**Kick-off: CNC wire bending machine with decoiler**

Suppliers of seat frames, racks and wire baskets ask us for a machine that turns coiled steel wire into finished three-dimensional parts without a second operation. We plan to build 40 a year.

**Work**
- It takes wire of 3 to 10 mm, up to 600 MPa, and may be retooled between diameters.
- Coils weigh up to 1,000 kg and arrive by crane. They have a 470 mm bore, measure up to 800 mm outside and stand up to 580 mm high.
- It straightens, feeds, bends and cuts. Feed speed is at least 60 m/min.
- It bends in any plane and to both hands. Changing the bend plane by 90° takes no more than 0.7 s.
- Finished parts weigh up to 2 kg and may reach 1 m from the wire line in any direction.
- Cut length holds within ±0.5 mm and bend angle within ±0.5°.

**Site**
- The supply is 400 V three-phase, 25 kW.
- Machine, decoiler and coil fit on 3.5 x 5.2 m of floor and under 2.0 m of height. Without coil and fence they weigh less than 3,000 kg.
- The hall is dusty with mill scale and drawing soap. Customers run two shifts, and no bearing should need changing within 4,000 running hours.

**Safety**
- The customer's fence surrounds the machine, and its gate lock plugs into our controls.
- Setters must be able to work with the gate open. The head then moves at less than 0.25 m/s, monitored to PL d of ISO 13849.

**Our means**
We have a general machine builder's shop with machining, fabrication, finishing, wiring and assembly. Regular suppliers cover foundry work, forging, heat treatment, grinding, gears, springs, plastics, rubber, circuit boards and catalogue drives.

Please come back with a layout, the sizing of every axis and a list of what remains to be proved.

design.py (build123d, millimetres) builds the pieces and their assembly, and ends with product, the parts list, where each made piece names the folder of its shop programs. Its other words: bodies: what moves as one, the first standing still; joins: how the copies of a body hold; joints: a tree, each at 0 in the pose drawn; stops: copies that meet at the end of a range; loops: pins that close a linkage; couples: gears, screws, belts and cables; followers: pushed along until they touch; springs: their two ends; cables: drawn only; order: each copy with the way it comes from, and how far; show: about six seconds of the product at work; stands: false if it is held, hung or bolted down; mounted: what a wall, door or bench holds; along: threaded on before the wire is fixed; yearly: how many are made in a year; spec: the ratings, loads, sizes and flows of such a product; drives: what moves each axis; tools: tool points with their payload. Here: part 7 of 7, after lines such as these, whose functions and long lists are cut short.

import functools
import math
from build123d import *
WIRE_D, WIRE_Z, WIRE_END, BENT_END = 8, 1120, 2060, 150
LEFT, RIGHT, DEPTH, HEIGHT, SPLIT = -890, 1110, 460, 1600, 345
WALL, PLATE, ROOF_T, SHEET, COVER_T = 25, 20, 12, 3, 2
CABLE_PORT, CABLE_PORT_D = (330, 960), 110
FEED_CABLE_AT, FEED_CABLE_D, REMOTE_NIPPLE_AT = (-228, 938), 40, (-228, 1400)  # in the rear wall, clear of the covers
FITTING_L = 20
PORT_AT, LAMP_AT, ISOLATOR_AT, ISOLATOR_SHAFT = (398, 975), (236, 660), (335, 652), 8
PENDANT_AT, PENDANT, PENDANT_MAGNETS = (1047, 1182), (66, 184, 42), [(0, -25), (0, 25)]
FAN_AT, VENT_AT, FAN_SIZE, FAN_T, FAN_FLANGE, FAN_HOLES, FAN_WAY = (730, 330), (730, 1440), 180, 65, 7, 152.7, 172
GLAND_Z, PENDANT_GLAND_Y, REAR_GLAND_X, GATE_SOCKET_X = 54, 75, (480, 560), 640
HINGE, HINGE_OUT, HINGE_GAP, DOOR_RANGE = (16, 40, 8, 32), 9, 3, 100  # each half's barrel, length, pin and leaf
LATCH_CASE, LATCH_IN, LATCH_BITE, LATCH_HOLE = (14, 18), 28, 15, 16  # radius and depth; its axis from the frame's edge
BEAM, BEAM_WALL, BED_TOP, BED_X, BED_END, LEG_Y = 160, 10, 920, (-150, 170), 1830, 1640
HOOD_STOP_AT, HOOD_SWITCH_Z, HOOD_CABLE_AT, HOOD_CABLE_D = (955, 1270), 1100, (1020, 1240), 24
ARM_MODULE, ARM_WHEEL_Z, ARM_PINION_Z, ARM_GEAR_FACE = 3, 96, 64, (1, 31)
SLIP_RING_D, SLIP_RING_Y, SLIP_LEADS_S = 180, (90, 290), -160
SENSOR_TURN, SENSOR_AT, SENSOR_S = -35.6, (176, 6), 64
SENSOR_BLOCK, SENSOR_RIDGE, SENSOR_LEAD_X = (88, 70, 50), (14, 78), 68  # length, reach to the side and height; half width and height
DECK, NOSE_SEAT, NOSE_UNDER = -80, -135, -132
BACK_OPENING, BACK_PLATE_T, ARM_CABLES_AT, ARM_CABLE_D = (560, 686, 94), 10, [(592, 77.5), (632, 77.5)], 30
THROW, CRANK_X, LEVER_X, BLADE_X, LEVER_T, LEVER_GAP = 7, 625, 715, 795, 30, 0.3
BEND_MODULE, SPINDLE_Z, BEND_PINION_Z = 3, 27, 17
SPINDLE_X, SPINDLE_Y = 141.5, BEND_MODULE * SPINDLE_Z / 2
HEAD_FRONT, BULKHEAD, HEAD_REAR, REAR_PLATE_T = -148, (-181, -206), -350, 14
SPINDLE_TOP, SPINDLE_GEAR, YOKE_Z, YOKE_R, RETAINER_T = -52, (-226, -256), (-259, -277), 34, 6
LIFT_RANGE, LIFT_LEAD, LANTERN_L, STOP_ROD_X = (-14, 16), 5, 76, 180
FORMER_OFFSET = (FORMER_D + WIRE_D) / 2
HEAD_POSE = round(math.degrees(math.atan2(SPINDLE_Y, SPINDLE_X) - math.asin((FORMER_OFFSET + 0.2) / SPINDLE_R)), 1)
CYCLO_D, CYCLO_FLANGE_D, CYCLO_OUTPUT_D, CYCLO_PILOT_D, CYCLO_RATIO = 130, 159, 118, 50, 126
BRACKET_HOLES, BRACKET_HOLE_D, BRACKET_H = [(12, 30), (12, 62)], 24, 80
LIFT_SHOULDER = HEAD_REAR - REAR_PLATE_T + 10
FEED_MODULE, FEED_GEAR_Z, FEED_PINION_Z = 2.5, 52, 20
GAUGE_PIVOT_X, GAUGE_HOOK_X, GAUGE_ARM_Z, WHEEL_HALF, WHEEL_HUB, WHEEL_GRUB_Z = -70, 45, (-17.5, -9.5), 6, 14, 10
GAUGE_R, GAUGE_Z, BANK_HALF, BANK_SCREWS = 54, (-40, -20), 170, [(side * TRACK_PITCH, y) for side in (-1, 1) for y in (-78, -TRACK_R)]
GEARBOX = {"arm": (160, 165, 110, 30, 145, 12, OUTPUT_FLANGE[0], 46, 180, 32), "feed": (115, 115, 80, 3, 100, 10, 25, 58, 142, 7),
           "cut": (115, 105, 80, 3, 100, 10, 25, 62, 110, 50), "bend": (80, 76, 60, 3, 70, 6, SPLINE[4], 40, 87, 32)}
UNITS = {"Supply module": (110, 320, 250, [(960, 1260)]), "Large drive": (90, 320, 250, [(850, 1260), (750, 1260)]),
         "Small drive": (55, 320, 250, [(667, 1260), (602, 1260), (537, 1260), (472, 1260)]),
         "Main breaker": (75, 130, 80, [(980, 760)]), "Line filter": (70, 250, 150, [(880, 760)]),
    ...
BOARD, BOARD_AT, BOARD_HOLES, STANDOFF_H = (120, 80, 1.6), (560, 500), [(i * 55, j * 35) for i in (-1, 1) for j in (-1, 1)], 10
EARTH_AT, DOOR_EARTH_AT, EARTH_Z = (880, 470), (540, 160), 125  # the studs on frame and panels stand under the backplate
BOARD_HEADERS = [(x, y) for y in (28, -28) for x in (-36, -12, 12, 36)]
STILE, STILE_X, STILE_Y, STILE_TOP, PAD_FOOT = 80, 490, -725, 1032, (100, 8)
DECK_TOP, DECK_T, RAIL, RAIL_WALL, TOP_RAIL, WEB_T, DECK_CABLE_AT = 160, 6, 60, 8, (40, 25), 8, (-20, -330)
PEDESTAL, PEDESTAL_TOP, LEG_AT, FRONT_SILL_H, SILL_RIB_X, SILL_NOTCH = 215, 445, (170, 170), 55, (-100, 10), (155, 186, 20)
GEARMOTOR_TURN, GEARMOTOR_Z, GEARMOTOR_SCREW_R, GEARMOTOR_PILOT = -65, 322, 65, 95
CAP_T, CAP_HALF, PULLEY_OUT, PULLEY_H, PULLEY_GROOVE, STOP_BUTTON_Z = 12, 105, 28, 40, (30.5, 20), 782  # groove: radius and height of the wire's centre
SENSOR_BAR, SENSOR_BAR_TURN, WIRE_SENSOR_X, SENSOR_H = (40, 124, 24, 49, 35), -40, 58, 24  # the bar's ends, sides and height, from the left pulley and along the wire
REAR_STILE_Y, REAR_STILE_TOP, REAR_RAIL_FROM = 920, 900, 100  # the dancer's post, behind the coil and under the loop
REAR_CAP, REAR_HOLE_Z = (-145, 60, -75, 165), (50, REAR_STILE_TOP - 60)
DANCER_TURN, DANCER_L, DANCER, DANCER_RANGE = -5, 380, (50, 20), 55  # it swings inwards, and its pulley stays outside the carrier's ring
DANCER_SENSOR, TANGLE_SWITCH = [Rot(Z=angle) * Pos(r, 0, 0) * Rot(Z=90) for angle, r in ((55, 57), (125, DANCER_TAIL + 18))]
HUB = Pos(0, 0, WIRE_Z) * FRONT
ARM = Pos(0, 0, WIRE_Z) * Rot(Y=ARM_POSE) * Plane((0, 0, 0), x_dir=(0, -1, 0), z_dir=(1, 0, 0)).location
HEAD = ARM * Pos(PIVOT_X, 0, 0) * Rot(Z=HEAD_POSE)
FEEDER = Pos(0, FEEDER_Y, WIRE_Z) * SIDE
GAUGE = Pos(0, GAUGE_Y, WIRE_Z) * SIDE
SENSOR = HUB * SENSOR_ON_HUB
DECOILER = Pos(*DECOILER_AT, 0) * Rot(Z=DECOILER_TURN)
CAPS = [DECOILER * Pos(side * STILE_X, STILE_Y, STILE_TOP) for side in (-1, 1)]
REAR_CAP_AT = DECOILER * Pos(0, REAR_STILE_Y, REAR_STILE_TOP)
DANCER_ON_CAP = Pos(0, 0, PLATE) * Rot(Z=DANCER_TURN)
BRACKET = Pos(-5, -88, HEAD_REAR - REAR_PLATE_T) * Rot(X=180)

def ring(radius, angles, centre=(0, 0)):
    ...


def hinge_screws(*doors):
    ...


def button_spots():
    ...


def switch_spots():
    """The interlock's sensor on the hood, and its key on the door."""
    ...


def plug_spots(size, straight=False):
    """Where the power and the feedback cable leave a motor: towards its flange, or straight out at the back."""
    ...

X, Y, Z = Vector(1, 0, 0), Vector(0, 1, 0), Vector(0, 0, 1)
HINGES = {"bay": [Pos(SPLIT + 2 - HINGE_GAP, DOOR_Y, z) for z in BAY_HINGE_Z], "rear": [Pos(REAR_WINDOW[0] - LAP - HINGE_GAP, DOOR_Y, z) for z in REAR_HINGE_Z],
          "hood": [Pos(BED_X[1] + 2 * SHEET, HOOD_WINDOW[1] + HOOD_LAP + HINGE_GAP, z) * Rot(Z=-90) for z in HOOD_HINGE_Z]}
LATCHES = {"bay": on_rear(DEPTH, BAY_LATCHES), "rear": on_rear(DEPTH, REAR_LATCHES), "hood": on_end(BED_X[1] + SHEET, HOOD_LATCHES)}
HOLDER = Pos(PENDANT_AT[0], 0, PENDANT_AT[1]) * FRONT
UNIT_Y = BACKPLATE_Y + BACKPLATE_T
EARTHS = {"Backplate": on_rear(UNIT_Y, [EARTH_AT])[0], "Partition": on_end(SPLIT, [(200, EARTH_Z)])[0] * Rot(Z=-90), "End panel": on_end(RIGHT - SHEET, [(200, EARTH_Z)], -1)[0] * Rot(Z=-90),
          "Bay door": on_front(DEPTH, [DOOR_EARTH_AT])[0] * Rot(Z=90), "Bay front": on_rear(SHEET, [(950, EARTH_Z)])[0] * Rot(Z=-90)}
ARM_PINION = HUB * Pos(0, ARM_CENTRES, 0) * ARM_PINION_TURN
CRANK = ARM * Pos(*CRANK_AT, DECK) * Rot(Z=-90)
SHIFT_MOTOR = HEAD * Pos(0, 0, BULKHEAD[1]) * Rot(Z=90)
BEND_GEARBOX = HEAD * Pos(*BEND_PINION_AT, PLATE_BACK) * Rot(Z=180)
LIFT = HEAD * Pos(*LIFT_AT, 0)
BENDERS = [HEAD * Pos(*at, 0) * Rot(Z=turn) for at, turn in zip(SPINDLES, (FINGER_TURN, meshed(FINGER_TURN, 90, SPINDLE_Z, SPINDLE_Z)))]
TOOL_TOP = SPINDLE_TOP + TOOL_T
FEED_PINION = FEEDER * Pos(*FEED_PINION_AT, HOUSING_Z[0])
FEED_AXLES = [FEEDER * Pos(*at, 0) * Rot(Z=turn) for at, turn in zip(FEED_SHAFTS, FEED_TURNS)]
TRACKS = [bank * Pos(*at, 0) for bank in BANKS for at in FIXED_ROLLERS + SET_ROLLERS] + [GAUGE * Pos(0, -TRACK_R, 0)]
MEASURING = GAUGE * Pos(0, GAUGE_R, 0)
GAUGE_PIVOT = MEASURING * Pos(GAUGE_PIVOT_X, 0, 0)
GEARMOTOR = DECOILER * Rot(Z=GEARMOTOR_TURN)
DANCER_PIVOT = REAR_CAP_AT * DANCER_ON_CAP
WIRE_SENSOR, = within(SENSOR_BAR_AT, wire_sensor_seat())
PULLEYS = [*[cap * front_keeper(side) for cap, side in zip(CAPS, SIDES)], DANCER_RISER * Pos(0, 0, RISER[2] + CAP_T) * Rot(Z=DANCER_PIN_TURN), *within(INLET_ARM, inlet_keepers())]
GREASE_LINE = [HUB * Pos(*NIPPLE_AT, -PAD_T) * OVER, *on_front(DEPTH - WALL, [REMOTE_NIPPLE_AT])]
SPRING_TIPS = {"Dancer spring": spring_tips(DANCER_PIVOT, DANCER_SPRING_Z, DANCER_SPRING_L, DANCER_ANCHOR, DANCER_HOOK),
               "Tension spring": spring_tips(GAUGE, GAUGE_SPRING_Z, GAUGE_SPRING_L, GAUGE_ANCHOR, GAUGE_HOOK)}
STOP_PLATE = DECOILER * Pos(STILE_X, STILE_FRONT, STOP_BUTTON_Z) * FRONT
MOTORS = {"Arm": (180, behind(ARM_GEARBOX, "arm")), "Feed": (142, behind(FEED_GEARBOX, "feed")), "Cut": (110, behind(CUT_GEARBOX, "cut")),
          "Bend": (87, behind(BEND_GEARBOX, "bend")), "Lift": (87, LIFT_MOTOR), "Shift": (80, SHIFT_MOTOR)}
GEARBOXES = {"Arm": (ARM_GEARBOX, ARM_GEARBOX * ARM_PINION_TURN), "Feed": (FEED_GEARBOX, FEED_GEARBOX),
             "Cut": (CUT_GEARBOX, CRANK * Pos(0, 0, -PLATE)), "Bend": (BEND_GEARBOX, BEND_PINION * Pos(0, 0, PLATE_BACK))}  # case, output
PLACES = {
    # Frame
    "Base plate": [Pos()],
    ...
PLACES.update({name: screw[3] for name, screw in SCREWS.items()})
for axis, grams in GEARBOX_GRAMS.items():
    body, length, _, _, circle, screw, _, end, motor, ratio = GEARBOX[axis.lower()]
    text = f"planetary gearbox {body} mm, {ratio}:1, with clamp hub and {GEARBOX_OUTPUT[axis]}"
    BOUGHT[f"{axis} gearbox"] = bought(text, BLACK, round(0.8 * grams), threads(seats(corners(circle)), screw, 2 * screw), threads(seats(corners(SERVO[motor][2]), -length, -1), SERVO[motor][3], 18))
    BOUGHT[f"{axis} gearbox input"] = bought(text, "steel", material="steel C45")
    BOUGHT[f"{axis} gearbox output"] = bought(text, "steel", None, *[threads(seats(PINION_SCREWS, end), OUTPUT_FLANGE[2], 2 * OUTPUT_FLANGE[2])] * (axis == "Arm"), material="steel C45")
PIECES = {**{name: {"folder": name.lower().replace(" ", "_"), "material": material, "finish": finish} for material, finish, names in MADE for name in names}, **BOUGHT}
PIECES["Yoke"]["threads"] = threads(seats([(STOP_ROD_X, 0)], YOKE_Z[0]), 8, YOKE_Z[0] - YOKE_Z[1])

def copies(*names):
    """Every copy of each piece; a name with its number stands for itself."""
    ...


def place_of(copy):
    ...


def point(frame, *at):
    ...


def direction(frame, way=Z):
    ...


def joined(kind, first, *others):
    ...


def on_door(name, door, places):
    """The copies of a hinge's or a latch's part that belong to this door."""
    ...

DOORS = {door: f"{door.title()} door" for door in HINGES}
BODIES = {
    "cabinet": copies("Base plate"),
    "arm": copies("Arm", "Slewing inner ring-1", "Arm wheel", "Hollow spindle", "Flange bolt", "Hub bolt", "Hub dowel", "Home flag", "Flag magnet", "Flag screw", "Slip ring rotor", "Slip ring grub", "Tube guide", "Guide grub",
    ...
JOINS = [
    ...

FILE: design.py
    *joined("weld", "Inner wall", "Base plate", "Rear wall", "Roof", "Bearing plate", "Tie plate"), *joined("weld", "Tie plate-1", "End wall"), *joined("weld", "Tie plate-2", "Partition", "Inner beam"),
    *joined("weld", "Door post", "Sill", "Front plate"), *joined("weld", "Door post-1", "End wall"), *joined("weld", "Door post-2", "Partition"),
    *joined("weld", "Bearing plate", "Front plate", "Inner beam"), *joined("weld", "Gusset-1", "Sill"), *joined("weld", "Gusset-2", "Front plinth"),
    *joined("weld", "Bed leg", "Bed beam", "Bed foot"), *joined("weld", "Bed plate", "Bed beam", "Feeder pad", "Gauge plate", "Tall stand", "Low stand", "Inlet plate"),
    *joined("weld", "Inlet plate", "Inlet arm"), *joined("weld", "Hood end", "Bed hood", "Hood front"), *joined("weld", "Bed hood", "Hood front"), *joined("weld", "Bay sill", "Rear plinth", "Bay post-2", "Bay post-3"),
    *joined("weld", "Pendant holder", "Pendant bail"), *joined("magnet", "Pendant holder", "Pendant magnet"), *joined("glue", "Pendant", "Pendant magnet"),
    *joined("glue", "Panel PC", "Screen glass"), *joined("glue", "Home flag", "Flag magnet"), *joined("weld", "Lower door", "Door spacer"),
    *[join for k, name in enumerate(EARTHS) for join in joined("weld", f"Earth stud-{k + 1}", name)],
    *[join for door, leaf in DOORS.items() for join in joined("weld", leaf, *on_door("Hinge socket", door, HINGES), *on_door("Latch case", door, LATCHES))],
    *joined("glue", "Bay door", "Door gasket"),
    *joined("weld", "Deck", "Deck rail", "Left stile", "Right stile", "Rear leg", "Pedestal side", "Pedestal back", "Pedestal sill", "Sill rib", "Web"),
    *joined("weld", "Left stile", "Deck rail", "Top rail", "Foot pad-1", "Left cap"), *joined("weld", "Right stile", "Deck rail", "Top rail", "Foot pad-2", "Right cap"),
    *joined("weld", "Rear leg-1", "Anchor pad-1"), *joined("weld", "Rear leg-2", "Anchor pad-2"), *joined("weld", "Rear stile", "Anchor pad-3", "Rear rail", "Rear cap"), *joined("weld", "Deck", "Rear rail"),
    *joined("weld", "Dancer riser", "Dancer arm", "Dancer head"), *joined("rests", "Guide pin", "Keeper plate"),
    *joined("weld", "Pedestal side", "Pedestal top", "Pedestal back", "Pedestal sill", "Web"), *joined("weld", "Pedestal back", "Pedestal top"), *joined("weld", "Pedestal sill", "Sill rib"),
    *joined("weld", "Spoke", "Table disc", "Basket hoop", "Low hoop"), *joined("weld", "Table pad", "Table disc"), *[[f"Peg plate-{k + 1}", f"Spoke-{2 * k + 1}", "weld"] for k in range(4)],
    *joined("weld", "Peg plate", "Drive peg", "Low hoop"),
    *joined("weld", "Long foot bar", "Short foot bar", "Carrier ring", "Carrier leg-1", "Carrier leg-3"), *joined("weld", "Short foot bar", "Carrier ring"),
    *joined("weld", "Short foot bar-1", "Carrier leg-2"), *joined("weld", "Short foot bar-2", "Carrier leg-4"), *joined("weld", "Carrier leg", "Carrier shoulder"),
    *joined("weld", "Carrier brace-1", "Carrier leg-1", "Carrier leg-3"), *joined("weld", "Carrier brace-2", "Carrier leg-2", "Carrier leg-4"),
    *joined("weld", "Long top bar", "Carrier shoulder-1", "Carrier shoulder-3", "Short top bar", "Lifting eye"),
    *joined("weld", "Short top bar-1", "Carrier shoulder-2"), *joined("weld", "Short top bar-2", "Carrier shoulder-4"),
    *joined("rests", "Carrier ring", "Spoke"), *joined("rests", "Table pad", "Long foot bar"), *joined("rests", "Coil", "Long foot bar", "Short foot bar"),
    *joined("press", "Gear cover", "Spindle seal"), *joined("press", "Hollow spindle", "Hub dowel"), *joined("press", "Inlet plate", "Inlet bush"), *joined("press", "Feeder pad", "Foot dowel"),
    *joined("press", "Cutter plate", "Crank bearing-1", "Trunnion bush-1", "Block dowel"), *joined("press", "Nose block", "Crank bearing-2", "Main bush", "Blade dowel"),
    *joined("press", "Crank roller", "Roller bearing"), *joined("press", "Cutter lever", "Trunnion sleeve"), *joined("press", "Dancer arm", "Dancer bush"), *joined("press", "Gauge plate", "Pivot bush"),
    *joined("press", "Head housing", *copies("Spindle bush")[:2], "Guide column", "Pinion bearing", "Cover dowel", "Rear dowel"), *joined("press", "Spindle cover", *copies("Spindle bush")[2:], "Wiper"),
    *joined("press", "Yoke", "Column bush"), *joined("press", "Arm", "Core plug"),
    *joined("press", "Finger tool", "Former", "Finger-1"), *joined("press", "Twin pin tool", "Finger-2", "Finger-3"),
    *joined("press", "Feed shaft", "Feed bearing inner"), *joined("press", "Bend spindle", "Tail bearing inner"),
    *joined("press", "Feed housing", *copies("Feed bearing outer")[:4]), *joined("press", "Slide block-1", *copies("Feed bearing outer")[4:6]),
    *joined("press", "Slide block-2", *copies("Feed bearing outer")[6:]),

    *joined("snap", "Rear wall", "Wall grommet"), *joined("snap", "Cable bracket", "Bracket grommet"), *joined("snap", "Rear plate", "Socket grommet"), *joined("snap", "Bed hood", "Hood grommet"),
    *joined("snap", "Partition", "Port grommet"), *joined("snap", "Back plate", "Arm grommet"), *joined("snap", "Deck", "Deck grommet"),
    *joined("snap", "Left stile", "Stile grommet-1", "Stile grommet-2"), *joined("snap", "Right stile", "Stile grommet-3"), *joined("snap", "Rear stile", "Rear grommet"),
    *joined("clamp", "Coupling", "Ball screw", "Lift rotor"), *joined("clamp", "Shift reducer input", "Shift rotor"),
    *[join for axis in GEARBOXES for join in joined("clamp", f"{axis} gearbox input", f"{axis} rotor")],
]


# Joints
def hinge(name, on, moves, frame, **more):
    return {"name": name, "type": "hinge", "on": on, "moves": moves, "at": point(frame), "axis": direction(frame), **more}


def idler(body, on, frame):
    return hinge(body, on, body, frame)


def geared(follows, drive, ratio, first, second, **more):
    return {"follows": follows, "drive": drive, "ratio": ratio, "between": copies(first, second), **more}


def reduced(axis, drive):
    return geared(f"{axis.lower()} rotor", drive, GEARBOX[axis.lower()][9], f"{axis} gearbox input", f"{axis} gearbox output", unit=True)


def rolled(body, copy):
    return {"follows": body, "drive": "wire", "between": [copy, "Wire-1"], "friction": True}


def driven(joint, axis, rated, peak, speed, brake=False):
    return {"joint": joint, "by": copies(f"{axis} motor", f"{axis} rotor"), "rated": rated, "peak": peak, "speed": speed, "brake": brake}


SHIFT_RANGE, FEED_SHOWN, FEED_DRAWN_BACK = 45, 314.8, 145  # degrees; drawn back, the bend stands at the end of the knife's land
JOINTS = [
    hinge("arm", "cabinet", "arm", HUB, range=[-360, 360]),
    hinge("shift", "arm", "head", HEAD * Pos(0, 0, HEAD_FRONT), range=[-SHIFT_RANGE - HEAD_POSE, SHIFT_RANGE - HEAD_POSE]),
    {"name": "lift", "type": "slide", "on": "head", "moves": "yoke", "at": point(HEAD, SPINDLE_X, 0, YOKE_Z[0]), "axis": direction(HEAD), "range": list(LIFT_RANGE)},
    hinge("bend", "yoke", "finger spindle", BENDERS[0] * Pos(0, 0, YOKE_Z[0]), range=[-270, 270]),
    hinge("cut", "arm", "crank", CRANK),
    hinge("feed", "cabinet", "feed roller 1", FEED_AXLES[0]),
    {"name": "wire", "type": "slide", "on": "cabinet", "moves": "wire", "at": point(FEEDER), "axis": direction(HUB), "range": [0, WIRE_END + BLADE_X], "comes_out": True},
    hinge("bent end", "wire", "bent end", ARM * Pos(BLADE_X - 1 - BENT_END, -FORMER_OFFSET - 0.2, 0), range=[-90, 0], after={"feed": FEED_SHOWN}, holds_by="load"),  # no hinge: the wire itself bends round the former
    hinge("table", "cabinet", "table", DECOILER * Pos(0, 0, PEDESTAL_TOP)),
    hinge("dancer", "cabinet", "dancer", DANCER_PIVOT, range=[-DANCER_RANGE, 0]),
    hinge("gauge arm", "cabinet", "gauge arm", GAUGE_PIVOT * Pos(0, 0, GAUGE_ARM_Z[0]), range=[-4, 2]),  # from the bare roller up to 10 mm wire
    hinge("isolator", "cabinet", "isolator", PLACES["Isolator handle"][0], range=[0, 90], holds_by=copies("Isolator plate", "Isolator handle")),
    *[hinge(f"{door} door", "cabinet", f"{door} door", HINGES[door][0] * Pos(0, HINGE_OUT, 0), range=[0, DOOR_RANGE], holds_by="hand", lifts_off=True,
            after={copy.lower(): 90 for copy in copies(f"{door.title()} latch")}) for door in DOORS],
    *[hinge(cam.lower(), f"{door} door", cam.lower(), place_of(cam), range=[0, 90], holds_by=[case, cam]) for door in DOORS for case, cam in zip(on_door("Latch case", door, LATCHES), copies(f"{door.title()} latch"))],
    idler("arm pinion", "cabinet", ARM_PINION), idler("arm rotor", "cabinet", MOTORS["Arm"][1]),
    idler("shift rotor", "head", SHIFT_MOTOR), idler("lift screw", "head", LIFT * Pos(0, 0, LIFT_SHOULDER)),
    idler("twin pin spindle", "yoke", BENDERS[1] * Pos(0, 0, YOKE_Z[0])), idler("bend pinion", "head", BEND_GEARBOX), idler("bend rotor", "head", MOTORS["Bend"][1]),
    idler("cut rotor", "arm", MOTORS["Cut"][1]), idler("crank roller", "crank", PLACES["Crank roller"][0]), idler("knife", "arm", ARM * Pos(LEVER_X, 0, DECK)),
    *[idler(f"feed roller {k + 1}", "cabinet", axle) for k, axle in enumerate(FEED_AXLES) if k],
    idler("feed pinion", "cabinet", FEED_PINION), idler("feed rotor", "cabinet", MOTORS["Feed"][1]), idler("measuring wheel", "gauge arm", MEASURING),
    *[idler(f"track {k + 1}", "cabinet", track) for k, track in enumerate(TRACKS)],
    *[idler(f"pulley {k + 1}", "dancer" if k == 2 else "cabinet", pulley) for k, pulley in enumerate(PULLEYS)],
]
COUPLES = [
    geared("arm pinion", "arm", -ARM_WHEEL_Z / ARM_PINION_Z, "Arm pinion", "Arm wheel"), reduced("Arm", "arm pinion"),
    geared("shift rotor", "shift", CYCLO_RATIO, "Shift reducer input", "Shift reducer output", unit=True),
    geared("lift screw", "lift", -360 / LIFT_LEAD, "Ball screw", "Ball nut", unit=True),
    geared("twin pin spindle", "bend", -1, "Bend spindle-2", "Bend spindle-1"),
    geared("bend pinion", "bend", -SPINDLE_Z / BEND_PINION_Z, "Bend pinion", "Bend spindle-1"), reduced("Bend", "bend pinion"),
    reduced("Cut", "cut"),
    {"follows": "wire", "drive": "feed", "between": ["Wire-1", "Feed roller-1"], "friction": True},
    geared("feed pinion", "feed", -FEED_GEAR_Z / FEED_PINION_Z, "Feed pinion", "Feed gear-1"), reduced("Feed", "feed pinion"),
    geared("feed roller 2", "feed pinion", -FEED_PINION_Z / FEED_GEAR_Z, "Feed gear-2", "Feed pinion"),
    geared("feed roller 3", "feed", -1, "Feed gear-3", "Feed gear-1"), geared("feed roller 4", "feed roller 2", -1, "Feed gear-4", "Feed gear-2"),
    rolled("measuring wheel", "Measuring wheel-1"), *[rolled(f"track {k + 1}", f"Track roller-{k + 1}") for k in range(len(TRACKS))],
]


# Order of assembly
def route(frame, way, travel, then):
    """The way in; later moves are in the product's frame."""
    heading = [round(v, 5) + 0.0 for v in direction(frame, way)]
    return {"path": [[round(v * travel, 3) for v in heading], *map(list, then)]} if then else {"from": heading, "travel": travel}


def put(names, way=Z, travel=200, *then):
    """Steps for these copies; the way they come from is given in each one's own frame."""
    steps = {}
    for copy in copies(*names.split(", ")):
        move = route(place_of(copy), way, travel, then)
        steps.setdefault(str(move), {"put": [], **move})["put"].append(copy)
    return list(steps.values())


def each(*names, way=Z, travel=200):
    return [step for name in names for step in put(name, way, travel)]


def unit(names, way=Z, travel=200, *then):
    """The parts of one bought unit, which go in together."""
    group = copies(*names.split(", "))
    return [{"put": group, **route(place_of(group[0]), way, travel, then)}]


def units(first, second, way=Z, travel=200, numbers=None):
    return [step for k in numbers or range(1, len(PLACES[first]) + 1) for step in unit(f"{first}-{k}, {second}-{k}", way, travel)]


def aside(name, steps, frame, way, travel, *then):
    """Built on a bench, then put in as one."""
    return [{"group": name, "steps": steps}, {"put": [f"@{name}"], **route(frame, way, travel, then)}]


def first(*names):
    return [{"put": copies(*names)}]


def gearbox(axis):
    return f"{axis} gearbox, {axis} gearbox input, {axis} gearbox output"


def motor(axis, travel=300):
    return unit(f"{axis} motor, {axis} rotor", -Z, travel) + put(f"{axis} motor screw", Z, travel)


def earthed(name):
    return each(*[f"Earth {part}-{list(EARTHS).index(name) + 1}" for part in ("stud", "lug", "nut")])


def end_screws(start):
    """On the feed shafts: 1 for the rollers' ends, 2 for the gears'."""
    return each(*[f"{name}-{k}" for name in ("End washer", "End screw") for k in range(start, 9, 2)])


def pulleys(*numbers):
    return units("Pulley sleeve", "Pulley", numbers=numbers) + each(*[f"{name}-{k}" for name in ("Keeper plate", "Pulley screw", "Guide pin") for k in numbers])


def door_leaf(door):
    """The leaf with its latches and its halves of the hinges."""
    latches = zip(on_door("Latch case", door, LATCHES), copies(f"{door.title()} latch"))
    return [*first(DOORS[door]), *each(*on_door("Hinge socket", door, HINGES), way=Y), *[step for pair in latches for step in unit(", ".join(pair), -Z)]]


def hung(door, steps):
    """The door is set in its opening with the latches' tongues hooked behind the frame; the hinges' pins are pushed up into it and screwed on."""
    hinge, screws = HINGES[door][0], {name: hinge_screws(name) for name in HINGES}
    return [*aside(f"{door} door", steps, hinge, -X, LATCH_BITE + 5, direction(hinge, Y * 120)),
            *put(", ".join(on_door("Hinge pin", door, HINGES)), -Z, HINGE[1], direction(hinge, Y * 60)), *put(", ".join(on_door("Hinge screw", door, screws)), Z, 60)]


YOKE_STEPS = [*first("Yoke"), *put("Column bush", -Z), *units("Tail bearing inner", "Tail bearing outer", -Z), *each("Bend spindle-1", "Bend spindle-2", travel=260), *each("Tail washer", "Tail screw"),
              *put("Bearing retainer", -Z), *put("Retainer screw-1, Retainer screw-2"), *unit("Ball nut, Ball screw", -Z), *each("Ball nut screw", "Stop rod", "Stop rod nut")]
REAR_STEPS = [*first("Rear plate"), *put("Socket grommet", -Z), *unit(gearbox("Bend"), -Z), *each("Bend gearbox screw", "Bend pinion", "Bend pinion grub")]
HEAD_STEPS = [*first("Head housing"), *each(*copies("Spindle bush")[:2], "Guide column", "Pinion bearing", "Bush retainer", "Retainer screw-3", "Retainer screw-4", "Cover dowel"), *put("Rear dowel", -Z),
              *unit("Shift reducer, Shift reducer input, Shift reducer output"), *put("Reducer screw"), *motor("Shift"), *put("Clamp port plug"),
              *aside("spindles", YOKE_STEPS, HEAD, -Z, 330), *aside("bend drive", REAR_STEPS, HEAD, -Z, 200), *put("Rear plate screw"),
              *unit("Screw bearing inner, Screw bearing outer", -Z), *each("Lock nut", "Lantern", "Coupling", way=-Z), *motor("Lift"), *motor("Bend"),
              *each("Spindle cover", "Spindle cover screw", *copies("Spindle bush")[2:], "Wiper", "Arc plate", "Arc plate screw", "Lid", "Lid screw", "Lid plug", "Grease plug", "Cable bracket",
                    "Bracket screw", "Cross key", "Finger tool", "Twin pin tool", "Tool screw", "Former", "Finger"), *put("Bracket grommet", -Z)]
BLOCK_STEPS = [*first("Nose block"), *each("Crank bearing-2", "Main bush", way=-Z), *each("Blade dowel", "Grease nipple-3", "Grease nipple-4", "Nose cap", "Nose cap screw")]
ARM_STEPS = [*first("Arm"), *each("Core plug", "Cheek screw"), *aside("cutter plate", [*first("Cutter plate"), *put("Block dowel")], ARM, Z, 200),
             *each("Cutter plate screw", "Crank bearing-1", "Trunnion bush-1"), *unit(gearbox("Cut"), -Z, 340), *put("Cut gearbox screw"),
             *motor("Cut"), *each("Back plate", "Arm grommet", way=-Z), *put("Back plate screw"), *aside("head", HEAD_STEPS, ARM, -Z, 8, Y * -300), *put("Reducer output screw"),
             *put("Eccentric"), *aside("roller", [*first("Crank roller"), *put("Roller bearing", -Z)], ARM, Z, 100), *aside("lever", [*first("Cutter lever"), *put("Trunnion sleeve")], ARM, Z, 200), *aside("block", BLOCK_STEPS, ARM, Z, 100),
             *each("Block screw", "Nose screw", "Tube holder", "Guide screw-3", "Guide screw-4"), *put("Guide tube", Z, 1500),
             *each("Tube grub", "Fixed blade", "Blade screw", "Chip shield", "Knife", "Knife screw", "Nose guide", "Guide screw-1", "Guide screw-2", "Home flag", "Flag screw", "Flag magnet")]
FEEDER_STEPS = [*first("Feed housing"), *put("Slide block", Y), *put("Feed shaft"), *units("Feed bearing inner", "Feed bearing outer"),
                *each("Spring stack", "Spring cap", "Feed bridge", "Bridge screw", "Pressure nut", "Pressure screw"), *[step for k, key in enumerate(copies("Feed key")) for step in put(key, Z, 8, X * (-100 if k % 2 else 100))],
                *each("Feed gear-1", "Feed gear-2", "Feed gear-3", "Feed gear-4", way=-Z), *end_screws(2),
                *aside("feed drive", [*first(*gearbox("Feed").split(", ")), *each("Feed pinion", "Feed pinion grub", "Feed gear case", "Feed gearbox screw")], FEEDER, -Z, 100),
                *each("Gear case screw", "Grease nipple-2"), *motor("Feed")]
GAUGE_STEPS = [*first("Gauge arm"), *unit("Encoder, Encoder shaft", -Z), *each("Encoder screw", "Measuring wheel", "Wheel grub")]
CONSOLE_STEPS = [*first("End panel"), *earthed("End panel"), *each("Bezel", "Button plate"), *unit("Panel PC, Screen glass"), *put("Screen screw"),
                 *each("Start button", "Selector", "Key switch", "Stop button-1", "Data port", "Mains lamp"), *unit("Isolator plate, Isolator handle"),
                 *each(*copies("Contact block")[:-2], "Isolator switch", way=-Z), *put("Shelf", X), *each("Shelf screw", "Shelf nut")]
FRONT_STEPS = [*first("Bay front"), *earthed("Bay front"), *aside("holder", [*first("Pendant holder"), *put("Pendant bail")], HOLDER, Z, 100), *each("Holder screw", "Holder nut")]
DOOR_STEPS = [*door_leaf("bay"), *earthed("Bay door"), *each("Door gasket", "Filter grille", "Fan", "Fan screw"), *put("Fan nut-1, Fan nut-2", Z, 15, Z * 50), *put("Fan nut-3, Fan nut-4", Z, 15, Z * -50),
              *each(*copies("Fan nut")[4:])]
HOOD_STEPS = [*first("Bed hood"), *each("Hood end-1", "Hood end-2", way=X, travel=400), *each("Hood front", "Stop button-3"), *put("Contact block-9", -Z, 20, Z * -400),
              *each("Door switch", "Door switch screw-1", "Door switch screw-2"), *put("Hood grommet", -Z)]
BACKPLATE_STEPS = [*first("Backplate"), *earthed("Backplate"), *each(*UNITS, "Unit screw", "Standoff", "Interface board", "Board screw")]
BASKET_STEPS = [*first("Table disc"), *each("Table pad", "Spoke", "Peg plate", "Drive peg", "Basket hoop"), *put("Low hoop", -Z)]
CARRIER_STEPS = [*first("Long foot bar"), *put("Short foot bar", Y), *each("Carrier ring", "Carrier leg"), *each("Carrier brace-2", "Carrier brace-1", way=Y, travel=400), *put("Carrier shoulder", X),
                 *each("Long top bar", "Short top bar", way=X), *put("Lifting eye", Y)]
DECOILER_STEPS = [*first("Deck"), *put("Deck rail", -X), *put("Left stile", -X), *put("Right stile", X), *put("Rear rail", -Y), *put("Rear stile", Y), *each("Rear leg", "Foot pad", "Anchor pad", way=-Z), *put("Top rail", Y),
                  *each("Pedestal side", "Pedestal back", "Pedestal sill", "Sill rib", "Web", way=Y, travel=300), *each("Pedestal top", "Left cap", "Right cap", "Rear cap"),
                  *put("Deck grommet", -Z, 1000), *put("Rear grommet", -Z, 25, direction(DECOILER, X * 300)), *put("Stile grommet-1, Stile grommet-2", -Z, 25, direction(DECOILER, X * -300)), *put("Stile grommet-3", -Z, 25, direction(DECOILER, X * 300)),
                  *unit("Gear motor, Gear motor output", -Z, 5, direction(DECOILER, Y * -1000)), *put("Gear motor screw"),
                  *unit("Slewing outer ring-2, Slewing inner ring-2"), *put("Table ring screw"),
                  *aside("table shaft", [*first("Table shaft"), *put("Table key")], DECOILER, Z, 200), *put("Table hub"),
                  *aside("basket", BASKET_STEPS, DECOILER, Z, 800), *put("Table screw"),
                  *aside("stop", [*first("Stop plate"), *put("Stop button-2"), *put("Contact block-8", -Z)], STOP_PLATE, Z, 100), *each("Stop plate screw", "Clamping lever"),
                  *aside("wire sensor", [*first("Sensor bar"), *each("Wire sensor", "Sensor nut-2")], DECOILER, Z, 100),
                  *each("Sensor bar screw", "Dancer buffer", "Buffer screw", "Dancer sensor", "Tangle switch", "Dancer sensor screw"),
                  *aside("dancer", [*first("Dancer arm"), *each("Dancer riser", "Dancer head", "Dancer bush")], DANCER_PIVOT, Z, 100),
                  *put("Dancer pivot"), *pulleys(1, 2, 3), *put("Dancer post nut"), *put("Dancer spring", Y, 60),
                  *each("Dancer post", "Anchor post"),
                  *aside("carrier", [*CARRIER_STEPS, *put("Coil", Z, 1150)], DECOILER, Z, 1000)]
ORDER = [
    *first("Base plate"), *each("End wall", "Partition", "Inner wall", "Rear wall", way=Y, travel=1600), *put("Tie plate", -Y, 500), *each("Door post", "Sill"), *put("Bay post", Z, 1600),
    *put("Gusset", Y), *put("Front plinth"), *put("Rear plinth", -Z), *put("Bay sill", Y), *each("Inner beam", "Bearing plate", "Front plate", travel=450), *put("Roof"),
    *put("Bed beam", -Z), *each("Bed leg", "Bed foot", way=X, travel=400), *put("Bed plate", Y), *each("Gauge plate", "Inlet plate", way=Y), *each("Feeder pad", "Tall stand", "Low stand"), *put("Inlet arm", Y), *put("Inlet bush"),
    *earthed("Partition"), *each("Port grommet", "Wall grommet", way=-Z), *put("Grease nipple-1"), *put("Grease fitting", Z, 30, X * 100, Y * 200),
    *unit("Slewing outer ring-1, Slewing inner ring-1", Z, 480), *put("Outer ring screw", Z, 480), *each("Arm wheel", "Hollow spindle", "Flange bolt", "Hub dowel", "Tube guide", "Guide grub"),
    *unit(gearbox("Arm"), -Z, 500), *each("Arm gearbox screw", "Arm pinion", "Arm pinion screw", "Gear cover", "Gear cover screw", "Spindle seal"),
    *aside("sensor", [*first("Sensor block"), *each("Home sensor", "Sensor nut-1")], SENSOR, Z, 100), *put("Sensor block screw"),
    *aside("arm", ARM_STEPS, HUB, Z, 750), *put("Hub bolt", Z, 650, Z * 700), *unit("Slip ring stator, Slip ring rotor", -Z, 600), *put("Slip ring grub", Z, 85, Y * 450),
    *put("Slip ring bracket", Y, 2, Y * 30, Z * 70 + X * 100, Y * 200), *put("Slip ring screw"), *put("Slip bracket screw", Z, 90, Y * 200), *motor("Arm"),
    *put("Service cover", -Z), *each(*copies("Service cover screw")[:4]), *hung("rear", door_leaf("rear")),
    *aside("feeder", FEEDER_STEPS, FEEDER, -Z, 300), *put("Foot dowel", Z, 400), *put("Foot screw", Z, 400), *each("Mouth block", "Mouth block screw"), *put("Mouth bush", Z, 50, X * 100), *put("Mouth grub"),
    *each(*copies("Feed roller")), *end_screws(1), *put("Roller guard"), *put("Guard screw", Z, 40),
    *put("Pivot bush"), *aside("gauge", GAUGE_STEPS, GAUGE, Z, 100), *each("Pivot screw", "Pivot nut", "Spring post nut"),
    *put("Tension spring", -Y, 60), *each("Long spring post", "Short spring post", "Straightener plate", "Straightener screw"), *put("Roller slide", Y),
    *units("Track stud", "Track roller"), *each("Pressure bar", "Draw bolt", "Push screw nut", "Push screw", travel=100), *pulleys(4, 5, 6),
    *aside("hood", HOOD_STEPS, Pos(), Z, 450), *put("Hood screw"), *hung("hood", [*door_leaf("hood"), *each("Door switch key", "Door switch screw-3", "Door switch screw-4")]),
    *put("Service hatch", -Z, 25, X * 400), *each(*copies("Service cover screw")[4:]),
    *each("End plinth", *copies("End panel screw")[:4], "Fence lug", "Fence lug screw", "Pendant gland", "Supply gland", "Gate socket"), *put("Pendant gland nut, Supply gland nut, Gate socket nut", Z, 60, Z * 100, Y * -500),
    *aside("bay front", FRONT_STEPS, Pos(), -Y, 200), *put("Bay front screw"), *aside("backplate", BACKPLATE_STEPS, Pos(), Y, 10, X * 800), *put("Flange screw", Z, 30, Y * 250, X * 800),
    *put("Backplate screw", Z, 60, X * 100), *aside("console", CONSOLE_STEPS, Pos(), X, 200), *each(*copies("End panel screw")[4:]),
    *hung("bay", DOOR_STEPS),
    *aside("lower door", [*first("Lower door"), *put("Door spacer", -Z)], Pos(), -Y, 100), *put("Door knob"), *each("Left ear", "Right ear", way=Y), *put("Ear screw"),
    *aside("pendant", [*first("Pendant", "Pendant wheel", "Pendant stop"), *put("Pendant magnet", -Z)], HOLDER, Z, 3, Z * -60, Y * -150),
    *aside("decoiler", DECOILER_STEPS, Pos(), X, 600), *unit("Wire, Wire end", -Z, 3100),
]


# Cables
def cable(d, finish, *runs):
    """Runs of (body, frame, corners), with the corners rounded."""
    way = [(body, (frame * Pos(*p)).position) for body, frame, points in runs for p in points]
    through = []
    for (body, a), (next_body, b) in zip(way, way[1:]):
        heading, ease = (b - a).normalized(), min(4.5 * d, 0.48 * (b - a).length)
        start, end = a + heading * (ease if through else 0), b - heading * (0 if b == way[-1][1] else ease)
        through += [[on, [round(v, 2) for v in p], [round(v, 4) for v in heading]] for on, p in ((body, start), (next_body, end))]
    return {"d": d, "finish": finish, "through": through}


def fixed(d, finish, *points):
    return cable(d, finish, ("cabinet", Pos(), points))


def pole(name, end, k=0, aside=0):
    """The upper or lower terminals of a unit on the backplate."""
    _, height, depth, spots = UNITS[name]
    return spots[k][0] + aside, UNIT_Y + depth, spots[k][1] + end * 0.35 * height


def header(k):
    return BOARD_AT[0] - BOARD_HEADERS[k][0], UNIT_Y + STANDOFF_H + BOARD[2] + 12, BOARD_AT[1] + BOARD_HEADERS[k][1]


def out(start, lane):
    return start, (start[0], lane, start[2])


def link(d, finish, start, end, lane=360):
    return fixed(d, finish, *out(start, lane), *out(end, lane)[::-1])


def cores(a, b, lane, spread=(-14, 0, 14)):
    """Single cores of 10 mm2, one for each pole; a and b are (unit, end, number)."""
    return [link(CORE, MAINS, pole(*a, aside), pole(*b, aside), lane + 8 * k) for k, aside in enumerate(spread)]


def to_earth_bar(name, number):
    """A protective conductor of 10 mm2 to the unit's own earth terminal."""
    _, height, _, spots = UNITS[name]
    (x, z), (bar_x, bar_z) = spots[number], UNITS["Earth bar"][3][0]
    end = math.copysign(1, z - bar_z)
    return fixed(CORE, EARTH, *out(pole("Earth bar", end, 0, x - bar_x), 150), (x, 150, z - end * height / 2))


def through_port(start, k):
    """From a terminal through the partition, each cable in its own place."""
    (y, z), = ring(38 if k < 12 else 16, [k * (30 if k < 12 else 90)], CABLE_PORT)
    return *out(start, 380), (SPLIT + 90, y, z), (SPLIT - 90, y, z)


def plug(axis, k, ahead=0):
    size, place = MOTORS[axis]
    x, y, z = plug_spots(size, axis == "Shift")[k]
    return point(place, x, y, z - ahead if axis == "Shift" else z + ahead)


def to_console(start, x, y, z):
    return fixed(5, CONTROL, *out(start, 400), (x - 25, 400, z - 70), (x - 25, y, z), (x, y, z))


POWER, FEEDBACK, MAINS, CONTROL, EARTH = "#e8691c plastic", "#3f9b3a plastic", "black rubber", "#9a9da1 plastic", "#b9c421 plastic"
CORE, LARGE_LEAD, SMALL_LEAD, FEEDBACK_LEAD = 6.5, 15, 11.5, 6  # 1 x 10 mm2; screened 4 x 4 and 4 x 1.5 mm2 with a brake pair
DRIVE_OF = {"Arm": ("Large drive", 0), "Feed": ("Large drive", 1), "Cut": ("Small drive", 0), "Bend": ("Small drive", 1), "Lift": ("Small drive", 2), "Shift": ("Small drive", 3)}
DRIVES_IN_ROW = [("Supply module", 0), *DRIVE_OF.values()]


def motor_cables(axis, k):
    """The power (k = 0) or feedback (k = 1) lead from a drive to its motor."""
    n, (name, number), finish = list(DRIVE_OF).index(axis), DRIVE_OF[axis], (POWER, FEEDBACK)[k]
    start, d = through_port(pole(name, -1, number, 14 * k - 7), 2 * n + k), (LARGE_LEAD if n < 2 else SMALL_LEAD, FEEDBACK_LEAD)[k]
    if axis == "Arm":
        ahead = plug(axis, k, 120 - 50 * k)
        return [fixed(d, finish, *start, (220, *ahead[1:]), ahead, plug(axis, k))]
    if axis == "Feed":
        x, z = FEED_CABLE_AT[0], FEED_CABLE_AT[1] + 16 * k - 8
        return [fixed(d, finish, *start, (200, 380, z), (x, 380, z), (x, 540, z), (-380, 560 - 20 * k, 1190), plug(axis, k, 95), plug(axis, k))]
    y, z = SLIP_RING_Y[0] + 25 * n + 25, WIRE_Z + 30 * k - 15
    layer, side = divmod(n - 2, 2)  # two layers of two power and two feedback leads lie under the guide tube
    across, high, turn = (2 * side - 1) * (SMALL_LEAD / 2, 14)[k], (-13.5, -7.5)[k] - 11.7 * layer, 80 - 13 * layer
    in_arm = [(SLIP_LEADS_S, across, high), (turn, across, high), (turn, across, -92 - 12 * layer), (250, across, -108 - 12 * layer)]
    if axis == "Cut":
        runs = [("arm", ARM, in_arm), ("arm", Pos(), [point(ARM, 480, -62, -190), plug(axis, k, 90 + 15 * k), plug(axis, k)])]
    else:
        (x, side), = ring(6.7, [120 * n], ARM_CABLES_AT[1 - k])
        in_arm += [(480, side, -200), (x, side, -200), (x, side, -540 - 10 * k)]
        if axis == "Bend":
            hole = HEAD * BRACKET * Pos(0, *BRACKET_HOLES[1 - k])
            in_head = [point(hole, -110, 0, 50), point(hole, -55, 0, 0), point(hole, 10 + 6 * k, 0, 0), plug(axis, k, 105), plug(axis, k)]
        elif axis == "Lift":
            in_head = [point(HEAD, -90, 107, -500), point(HEAD, -20, 107, -445 + 12 * k), plug(axis, k, 82 + 12 * k), plug(axis, k)]
        else:
            in_head = [point(HEAD, -150, 30 * k - 15, -510), plug(axis, k, 100), plug(axis, k)]
        runs = [("arm", ARM, in_arm), ("head", Pos(), in_head)]
    return [fixed(d, finish, *start, (200, y, z), (SLIP_RING_D / 2 + 25, y, z)), cable(d, finish, *runs)]


def to_inverter(k, aside=0):
    x, y = DECK_CABLE_AT[0] + (8, -5, -12)[k], DECK_CABLE_AT[1] + aside
    return [point(DECOILER, x, y, 50), point(DECOILER, x, y, DECK_TOP + 20), point(GEARMOTOR, 270 + 30 * k, aside - 140, GEARMOTOR_Z - 102)]


def from_dancer(sensor, k):
    """Over the edge of the rear cap and down its post."""
    aside, edge, (low, high) = 6 * k - 3, REAR_CAP[3] + 45, [z - REAR_STILE_TOP for z in REAR_HOLE_Z]
    tail = (DANCER_ON_CAP * sensor * Pos(0, -95, SENSOR_H / 2)).position
    return cable(5, CONTROL, ("cabinet", DANCER_PIVOT * sensor, [(0, -48, SENSOR_H / 2)]),
                 ("cabinet", REAR_CAP_AT, [tail, *[(tail.X, edge, tail.Z)] * (tail.Y < edge), (tail.X, edge, high), (aside, edge - 100, high), (aside, 0, high), (aside, 0, low)]), ("cabinet", Pos(), to_inverter(1, aside)))


def from_bed(k, way, *end):
    """From the bay under the service window, through the rear wall and the hood's back; `way` is the place in each of their grommets."""
    (x, z), (y, high) = [[a + b for a, b in zip(*pair)] for pair in zip((FEED_CABLE_AT, HOOD_CABLE_AT), way)]
    start = through_port(header(6) if k == 13 else pole("Safety controller", 1, 0, 14 * k - 210), k)
    return ("cabinet", Pos(), [*start, (200, 400, z), (x, 400, z), (x, 500, z), (x, 560, high), (x, y, high), *[(p[0], p[1] or y, p[2] or high) for p in end]])


def earth_strap(k, name):
    """From the mains terminal to a stud; the door's passes its hinges in a loop."""
    (x, y, z), stud, lane = pole("Input terminal", -1, 0, (21, -21, 14, -14)[k]), EARTHS[name], 170 + 20 * k
    on, loop = ("bay door", [(410, 300, EARTH_Z)]) if name == "Bay door" else ("cabinet", [])
    return cable(CORE, EARTH, (on, stud, [(0, 28, 6.5), (0, 80, 6.5), (0, 80, 70)]), ("cabinet", Pos(), [*loop, (x, lane, EARTH_Z), (x, lane, z), (x, y, z)]))


def wire_at(pulley, turn=0):
    """Where the loop, which runs anticlockwise, touches a pulley; the turn is taken from its guide pin."""
    (radius, height), frame = PULLEY_GROOVE, PULLEYS[pulley] * Rot(Z=turn)
    return point(frame, radius, 0, height), direction(frame, Y)


def wire_by(x, y, z, heading, dip=0):
    return point(DECOILER, x, y, z), direction(DECOILER * Rot(Z=heading) * Rot(Y=dip), X)


# Rails: 3 x 400 V 40 A from the mains, in single cores of 10 mm2 through isolator, breaker, filter and two contactors to the supply module; 600 V DC 35 A from there to the six drives, 2 x 10 mm2;
# 24 V 20 A from the control supply, which has its own 6 A breaker, to the interface board, which fuses it for the panel PC, safety controller, drives, brakes, sensors, pendant and fan.
# Arm and feed motors: large drives (54 A peak), 4 x 4 mm2. Cut, bend, lift and shift motors: small drives (18 A peak), 4 x 1.5 mm2, through the slip ring.
# Each brake is switched by its drive through a pair in the orange lead; each absolute encoder reaches its drive by the green lead.
# Table: its own inverter, fed after the contactors through fuses in the terminal strip; the dancer's sensor sets its speed. Home sensor and measuring encoder: the interface board.
# Frame, backplate, bay front, end panel and bay door each have an earth strap; drives, supply module, filter and control supply each have 10 mm2 to the earth bar; motors and decoiler are earthed by a core of their cables.
# The four stop buttons, the fence's gate lock, the hood's door switch and the pendant's enabling switch go in two channels to the safety controller, which opens both contactors and the drives' safe torque off.
# With the gate open the axes move only while the enabling switch is held, and each drive watches its own speed in two channels by its motor's safety-rated encoder: the safety controller selects
# safely limited speed over the safety bus that runs along the drives (arm, shift, bend and cut 15 degrees a second, lift and feed 33 mm/s: under 0.25 m/s at the head). A drive that passes its limit stops and brakes.
# The table's inverter is then in safe torque off, and the dancer gives the wire for setting. The tangle switch and the wire sensor stop the feed; they and the decoiler's stop button come by pairs in the decoiler's cable.
CABLES = [
    fixed(18, MAINS, (REAR_GLAND_X[0], 900, 9), (REAR_GLAND_X[0], 640, GLAND_Z), (REAR_GLAND_X[0], 330, GLAND_Z), *out(pole("Input terminal", -1), 330)[::-1]),
    *[fixed(CORE, MAINS, *out(pole("Input terminal", 1, 0, k), ISOLATOR_AT[0] + k), (1060, ISOLATOR_AT[0] + k, 535), (1060, ISOLATOR_AT[0] + k, ISOLATOR_AT[1] - 40)) for k in (-14, 0, 14)],
    *[fixed(CORE, MAINS, (1060, ISOLATOR_AT[0] + k, ISOLATOR_AT[1] + 40), (1060, ISOLATOR_AT[0] + k, 805), *out(pole("Main breaker", 1, 0, k), ISOLATOR_AT[0] + k)[::-1]) for k in (-14, 0, 14)],
    *cores(("Main breaker", -1, 0), ("Line filter", -1, 0), 250), *cores(("Line filter", 1, 0), ("Contactor", 1, 0), 250),
    *cores(("Contactor", -1, 0), ("Contactor", 1, 1), 230), *cores(("Contactor", -1, 1), ("Supply module", -1, 0), 345),
    *[core for a, b in zip(DRIVES_IN_ROW, DRIVES_IN_ROW[1:]) for core in cores((a[0], 1, a[1]), (b[0], 1, b[1]), 360, (-14, 14))],
    fixed(CORE, EARTH, *out(pole("Input terminal", 1, 0, 24), 170), (EARTH_AT[0], 170, 600), (EARTH_AT[0], UNIT_Y + 6.5, 600), point(EARTHS["Backplate"], 0, 28, 6.5)),
    link(CORE, EARTH, pole("Input terminal", 1, 0, 31), pole("Earth bar", -1, 0, 115), 160),
    *[earth_strap(k, name) for k, name in enumerate(list(EARTHS)[1:])], *[to_earth_bar(*unit) for unit in (*DRIVES_IN_ROW, ("Line filter", 0), ("Control supply", 0))],
    link(7, MAINS, pole("Line filter", -1, 0, -14), pole("Control breaker", -1), 310), link(7, MAINS, pole("Control breaker", 1), pole("Control supply", 1), 290),
    link(10, MAINS, pole("Supply module", -1, 0, 28), pole("Braking resistor", 1), 400),
    link(10, MAINS, pole("Contactor", -1, 1, -14), pole("Terminal block", 1, 0, 70), 240),
    *[link(5, CONTROL, pole(a[0], 0, a[1]), pole(b[0], 0, b[1]), 335) for a, b in zip(DRIVES_IN_ROW, DRIVES_IN_ROW[1:])],
    link(7, CONTROL, pole("Control supply", -1), header(0), 230), link(5, CONTROL, header(1), pole("Safety controller", -1), 220),
    link(5, CONTROL, pole("Safety controller", 1), pole("Small drive", 0, 3), 345), link(5, CONTROL, header(2), pole("Small drive", 0, 3, -14), 420),
    *[link(5, CONTROL, pole("Safety controller", 1, 0, 14 + 14 * k), pole("Contactor", 0, k), 215) for k in range(2)],
    link(5, CONTROL, header(7), pole("Terminal block", 1, 0, -70), 200), link(7, CONTROL, pole("Safety controller", -1, 0, -28), pole("Terminal block", 1, 0, -100), 220),
    to_console(header(3), RIGHT + SHEET - 62, 330, 1200), to_console(pole("Supply module", 0, 0, 28), RIGHT + SHEET - 62, 330, 1400),
    *[to_console(pole("Safety controller", 1, 0, -28), RIGHT - 45, y, z) for y, z in button_spots()],
    *[fixed(5, CONTROL, *out(pole("Safety controller", 0), y), (RIGHT - 100, y, z), (RIGHT - SHEET - 45, y, z)) for y, z in (PORT_AT, LAMP_AT)],
    cable(4, CONTROL, ("cabinet", Pos(), [*out(header(4), 300), (410, 300, 440)]), ("bay door", Pos(), [(470, 447, 480), (FAN_AT[0], 447, 480), (FAN_AT[0], 447, FAN_AT[1] + FAN_SIZE / 2)])),
    fixed(7, CONTROL, *out(pole("Safety controller", -1, 0, 28), 360), (GATE_SOCKET_X, 360, GLAND_Z), (GATE_SOCKET_X, DEPTH - 12, GLAND_Z)),
    fixed(5, CONTROL, *through_port(header(5), 12), point(SENSOR, SENSOR_LEAD_X, 0, -120), point(SENSOR, SENSOR_LEAD_X, 0, SENSOR_S), point(SENSOR, 32, 0, SENSOR_S)),

    cable(6, CONTROL, from_bed(13, [(13, 0), (0, -5)], (-115, None, None), (-115, None, WIRE_Z + GAUGE_R)), ("gauge arm", MEASURING, [(0, 0, GAUGE_ARM_Z[0] - 48)])),
    cable(5, CONTROL, from_bed(14, [(-12, 3), (-5, 3)], (60, None, None), (60, *HOOD_STOP_AT), (BED_X[1] - 45, *HOOD_STOP_AT))),
    cable(5, CONTROL, from_bed(15, [(8, 11), (5, 3)], (110, None, None), (110, switch_spots()[0], HOOD_SWITCH_Z), (BED_X[1] + SHEET, switch_spots()[0], HOOD_SWITCH_Z))),
    *[lead for axis in MOTORS for k in range(2) for lead in motor_cables(axis, k)],
    fixed(11, MAINS, point(HOLDER, 5, -PENDANT[1] / 2 - 85, COVER_T + PENDANT[2] / 2), (1058, -25, 320), (1052, -70, 150), (1030, -215, 6), (1170, -200, 6), (1200, -10, 6),
          (1200, PENDANT_GLAND_Y, GLAND_Z), (1000, PENDANT_GLAND_Y, GLAND_Z), *out(pole("Terminal block", -1, 0, 130), 200)[::-1]),
    fixed(14, CONTROL, *out(pole("Terminal block", -1, 0, -40), 300), (REAR_GLAND_X[1], 300, GLAND_Z), (REAR_GLAND_X[1], 600, GLAND_Z), (500, 800, 7), (350, 2500, 7),
          point(DECOILER, -80, 600, 7), point(DECOILER, -12, -200, 7), *to_inverter(0)),  # on the floor
    from_dancer(DANCER_SENSOR, 1), from_dancer(TANGLE_SWITCH, 0),
    fixed(6, "black plastic", point(GREASE_LINE[0], 0, 0, FITTING_L), point(GREASE_LINE[0], 0, 0, 70), point(GREASE_LINE[1], 0, 0, 250), point(GREASE_LINE[1], 0, 0, FITTING_L)),  # grease line to the arm's gears
    cable(5, CONTROL, ("cabinet", WIRE_SENSOR, [(0, 0, -36), (0, 0, -120)]),
          ("cabinet", CAPS[0], [(0, 120, -60), (0, 0, -60), (0, 0, 70 - STILE_TOP), (0, 100, 70 - STILE_TOP)]), ("cabinet", Pos(), to_inverter(2, 3))),
    cable(5, CONTROL, ("cabinet", STOP_PLATE, [(0, 0, -45), (0, 0, -66)]), ("cabinet", CAPS[1], [(0, 0, 70 - STILE_TOP), (0, 100, 70 - STILE_TOP)]), ("cabinet", Pos(), to_inverter(2, -3))),
    # The table pays the wire out in a free loop, which opens from the coil's radius to 620 and then to 750 and more; it only leans on the pulleys, and bends within its spring range there.
    {"d": WIRE_D, "finish": "steel", "through": [
        *[["cabinet", *wire_by(*at)] for at in ((83, 284, 1035, 164), (-440, 203, 1043, 214, -1), (-712, -248, 1056, 264, -1))], ["cabinet", *wire_at(0)], ["cabinet", *wire_by(0, -975, 1064, 0)],
        ["cabinet", *wire_at(1)], ["cabinet", *wire_by(835, 115, 1054, 94, 1)], ["dancer", *wire_at(2, -27)], ["cabinet", *wire_by(-328, 1009, 1082, 198, -4)],
        *[["cabinet", *wire_at(pulley)] for pulley in (5, 4, 3)], ["wire", [0, WIRE_END, WIRE_Z], [0, -1, 0]]]},
    {"d": WIRE_D, "finish": "steel", "through": [["table", *wire_by(*at)] for at in ((240, 173, 810, -25, 35), (390, -30, 670, -90, 35), (255, -150, 580, -150, 5))]},  # the coil's loose tail
]

product = {
    "name": "CNC wire bending machine with decoiler",
    "yearly": 40,
    "pieces": PIECES,
    "bodies": BODIES,
    "joins": JOINS,
    "joints": JOINTS,
    "couples": COUPLES,
    "loops": [{"between": ["knife", "crank roller"], "type": "slot", "at": point(PLACES["Crank roller"][0]), "axis": direction(ARM), "along": direction(ARM, X)}],
    "stops": [*[{"joint": "dancer", "at": at, "between": ["Dancer arm-1", f"Dancer buffer-{k + 1}"]} for k, at in enumerate((0, -DANCER_RANGE))],
              *[{"joint": "lift", "at": at, "between": copies("Stop rod", name)} for at, name in zip(LIFT_RANGE, ("Rear plate", "Head housing"))]],
    "followers": [{"joint": "gauge arm", "between": copies("Measuring wheel", "Wire"), "toward": -1}],
    "springs": [{"copy": f"{name}-1", "from": ["cabinet", list(a)], "to": [body, list(b)]} for (name, (a, b)), body in zip(SPRING_TIPS.items(), ("dancer", "gauge arm"))],
    "drives": [driven("arm", "Arm", 1100, 1900, 200, True), driven("shift", "Shift", 320, 850, 200, True), driven("lift", "Lift", 3000, 8000, 250, True),
               driven("bend", "Bend", 220, 370, 700), driven("cut", "Cut", 225, 416, 540), driven("feed", "Feed", 286, 715, 990),
               {"joint": "table", "by": copies("Gear motor", "Gear motor output"), "rated": 540, "peak": 810, "speed": 288, "brake": True}],
    "tools": [{"on": "Finger tool-1", "at": point(BENDERS[0], 0, 0, TOOL_TOP), "payload_kg": 2}],
    "cables": CABLES,
    "order": ORDER,
    "show": [{"move": {"cut": 360}, "seconds": 0.8}, {"move": {"feed": FEED_SHOWN, "table": 65}, "seconds": 1.2}, {"move": {"lift": 16}, "seconds": 0.4},
             {"move": {"bend": -34}, "seconds": 0.25}, {"move": {"bend": -124, "bent end": -90}, "seconds": 0.65}, {"move": {"bend": 0}, "seconds": 0.5}, {"move": {"lift": -10}, "seconds": 0.4},
             {"move": {"arm": 180, "shift": -2 * HEAD_POSE}, "seconds": 1.6}, {"move": {"arm": 90, "shift": 0, "lift": 0}, "seconds": 1},
             {"move": {"feed": FEED_DRAWN_BACK}, "seconds": 1}],  # the bend points out of the open nose guide, and the wire is drawn back for a short last leg
    "spec": {"grams": 2700000, "volts": 400, "watts": 25000},
    "stands": False,
    "mounted": copies("Base plate", "Bed foot", "Anchor pad"),
}
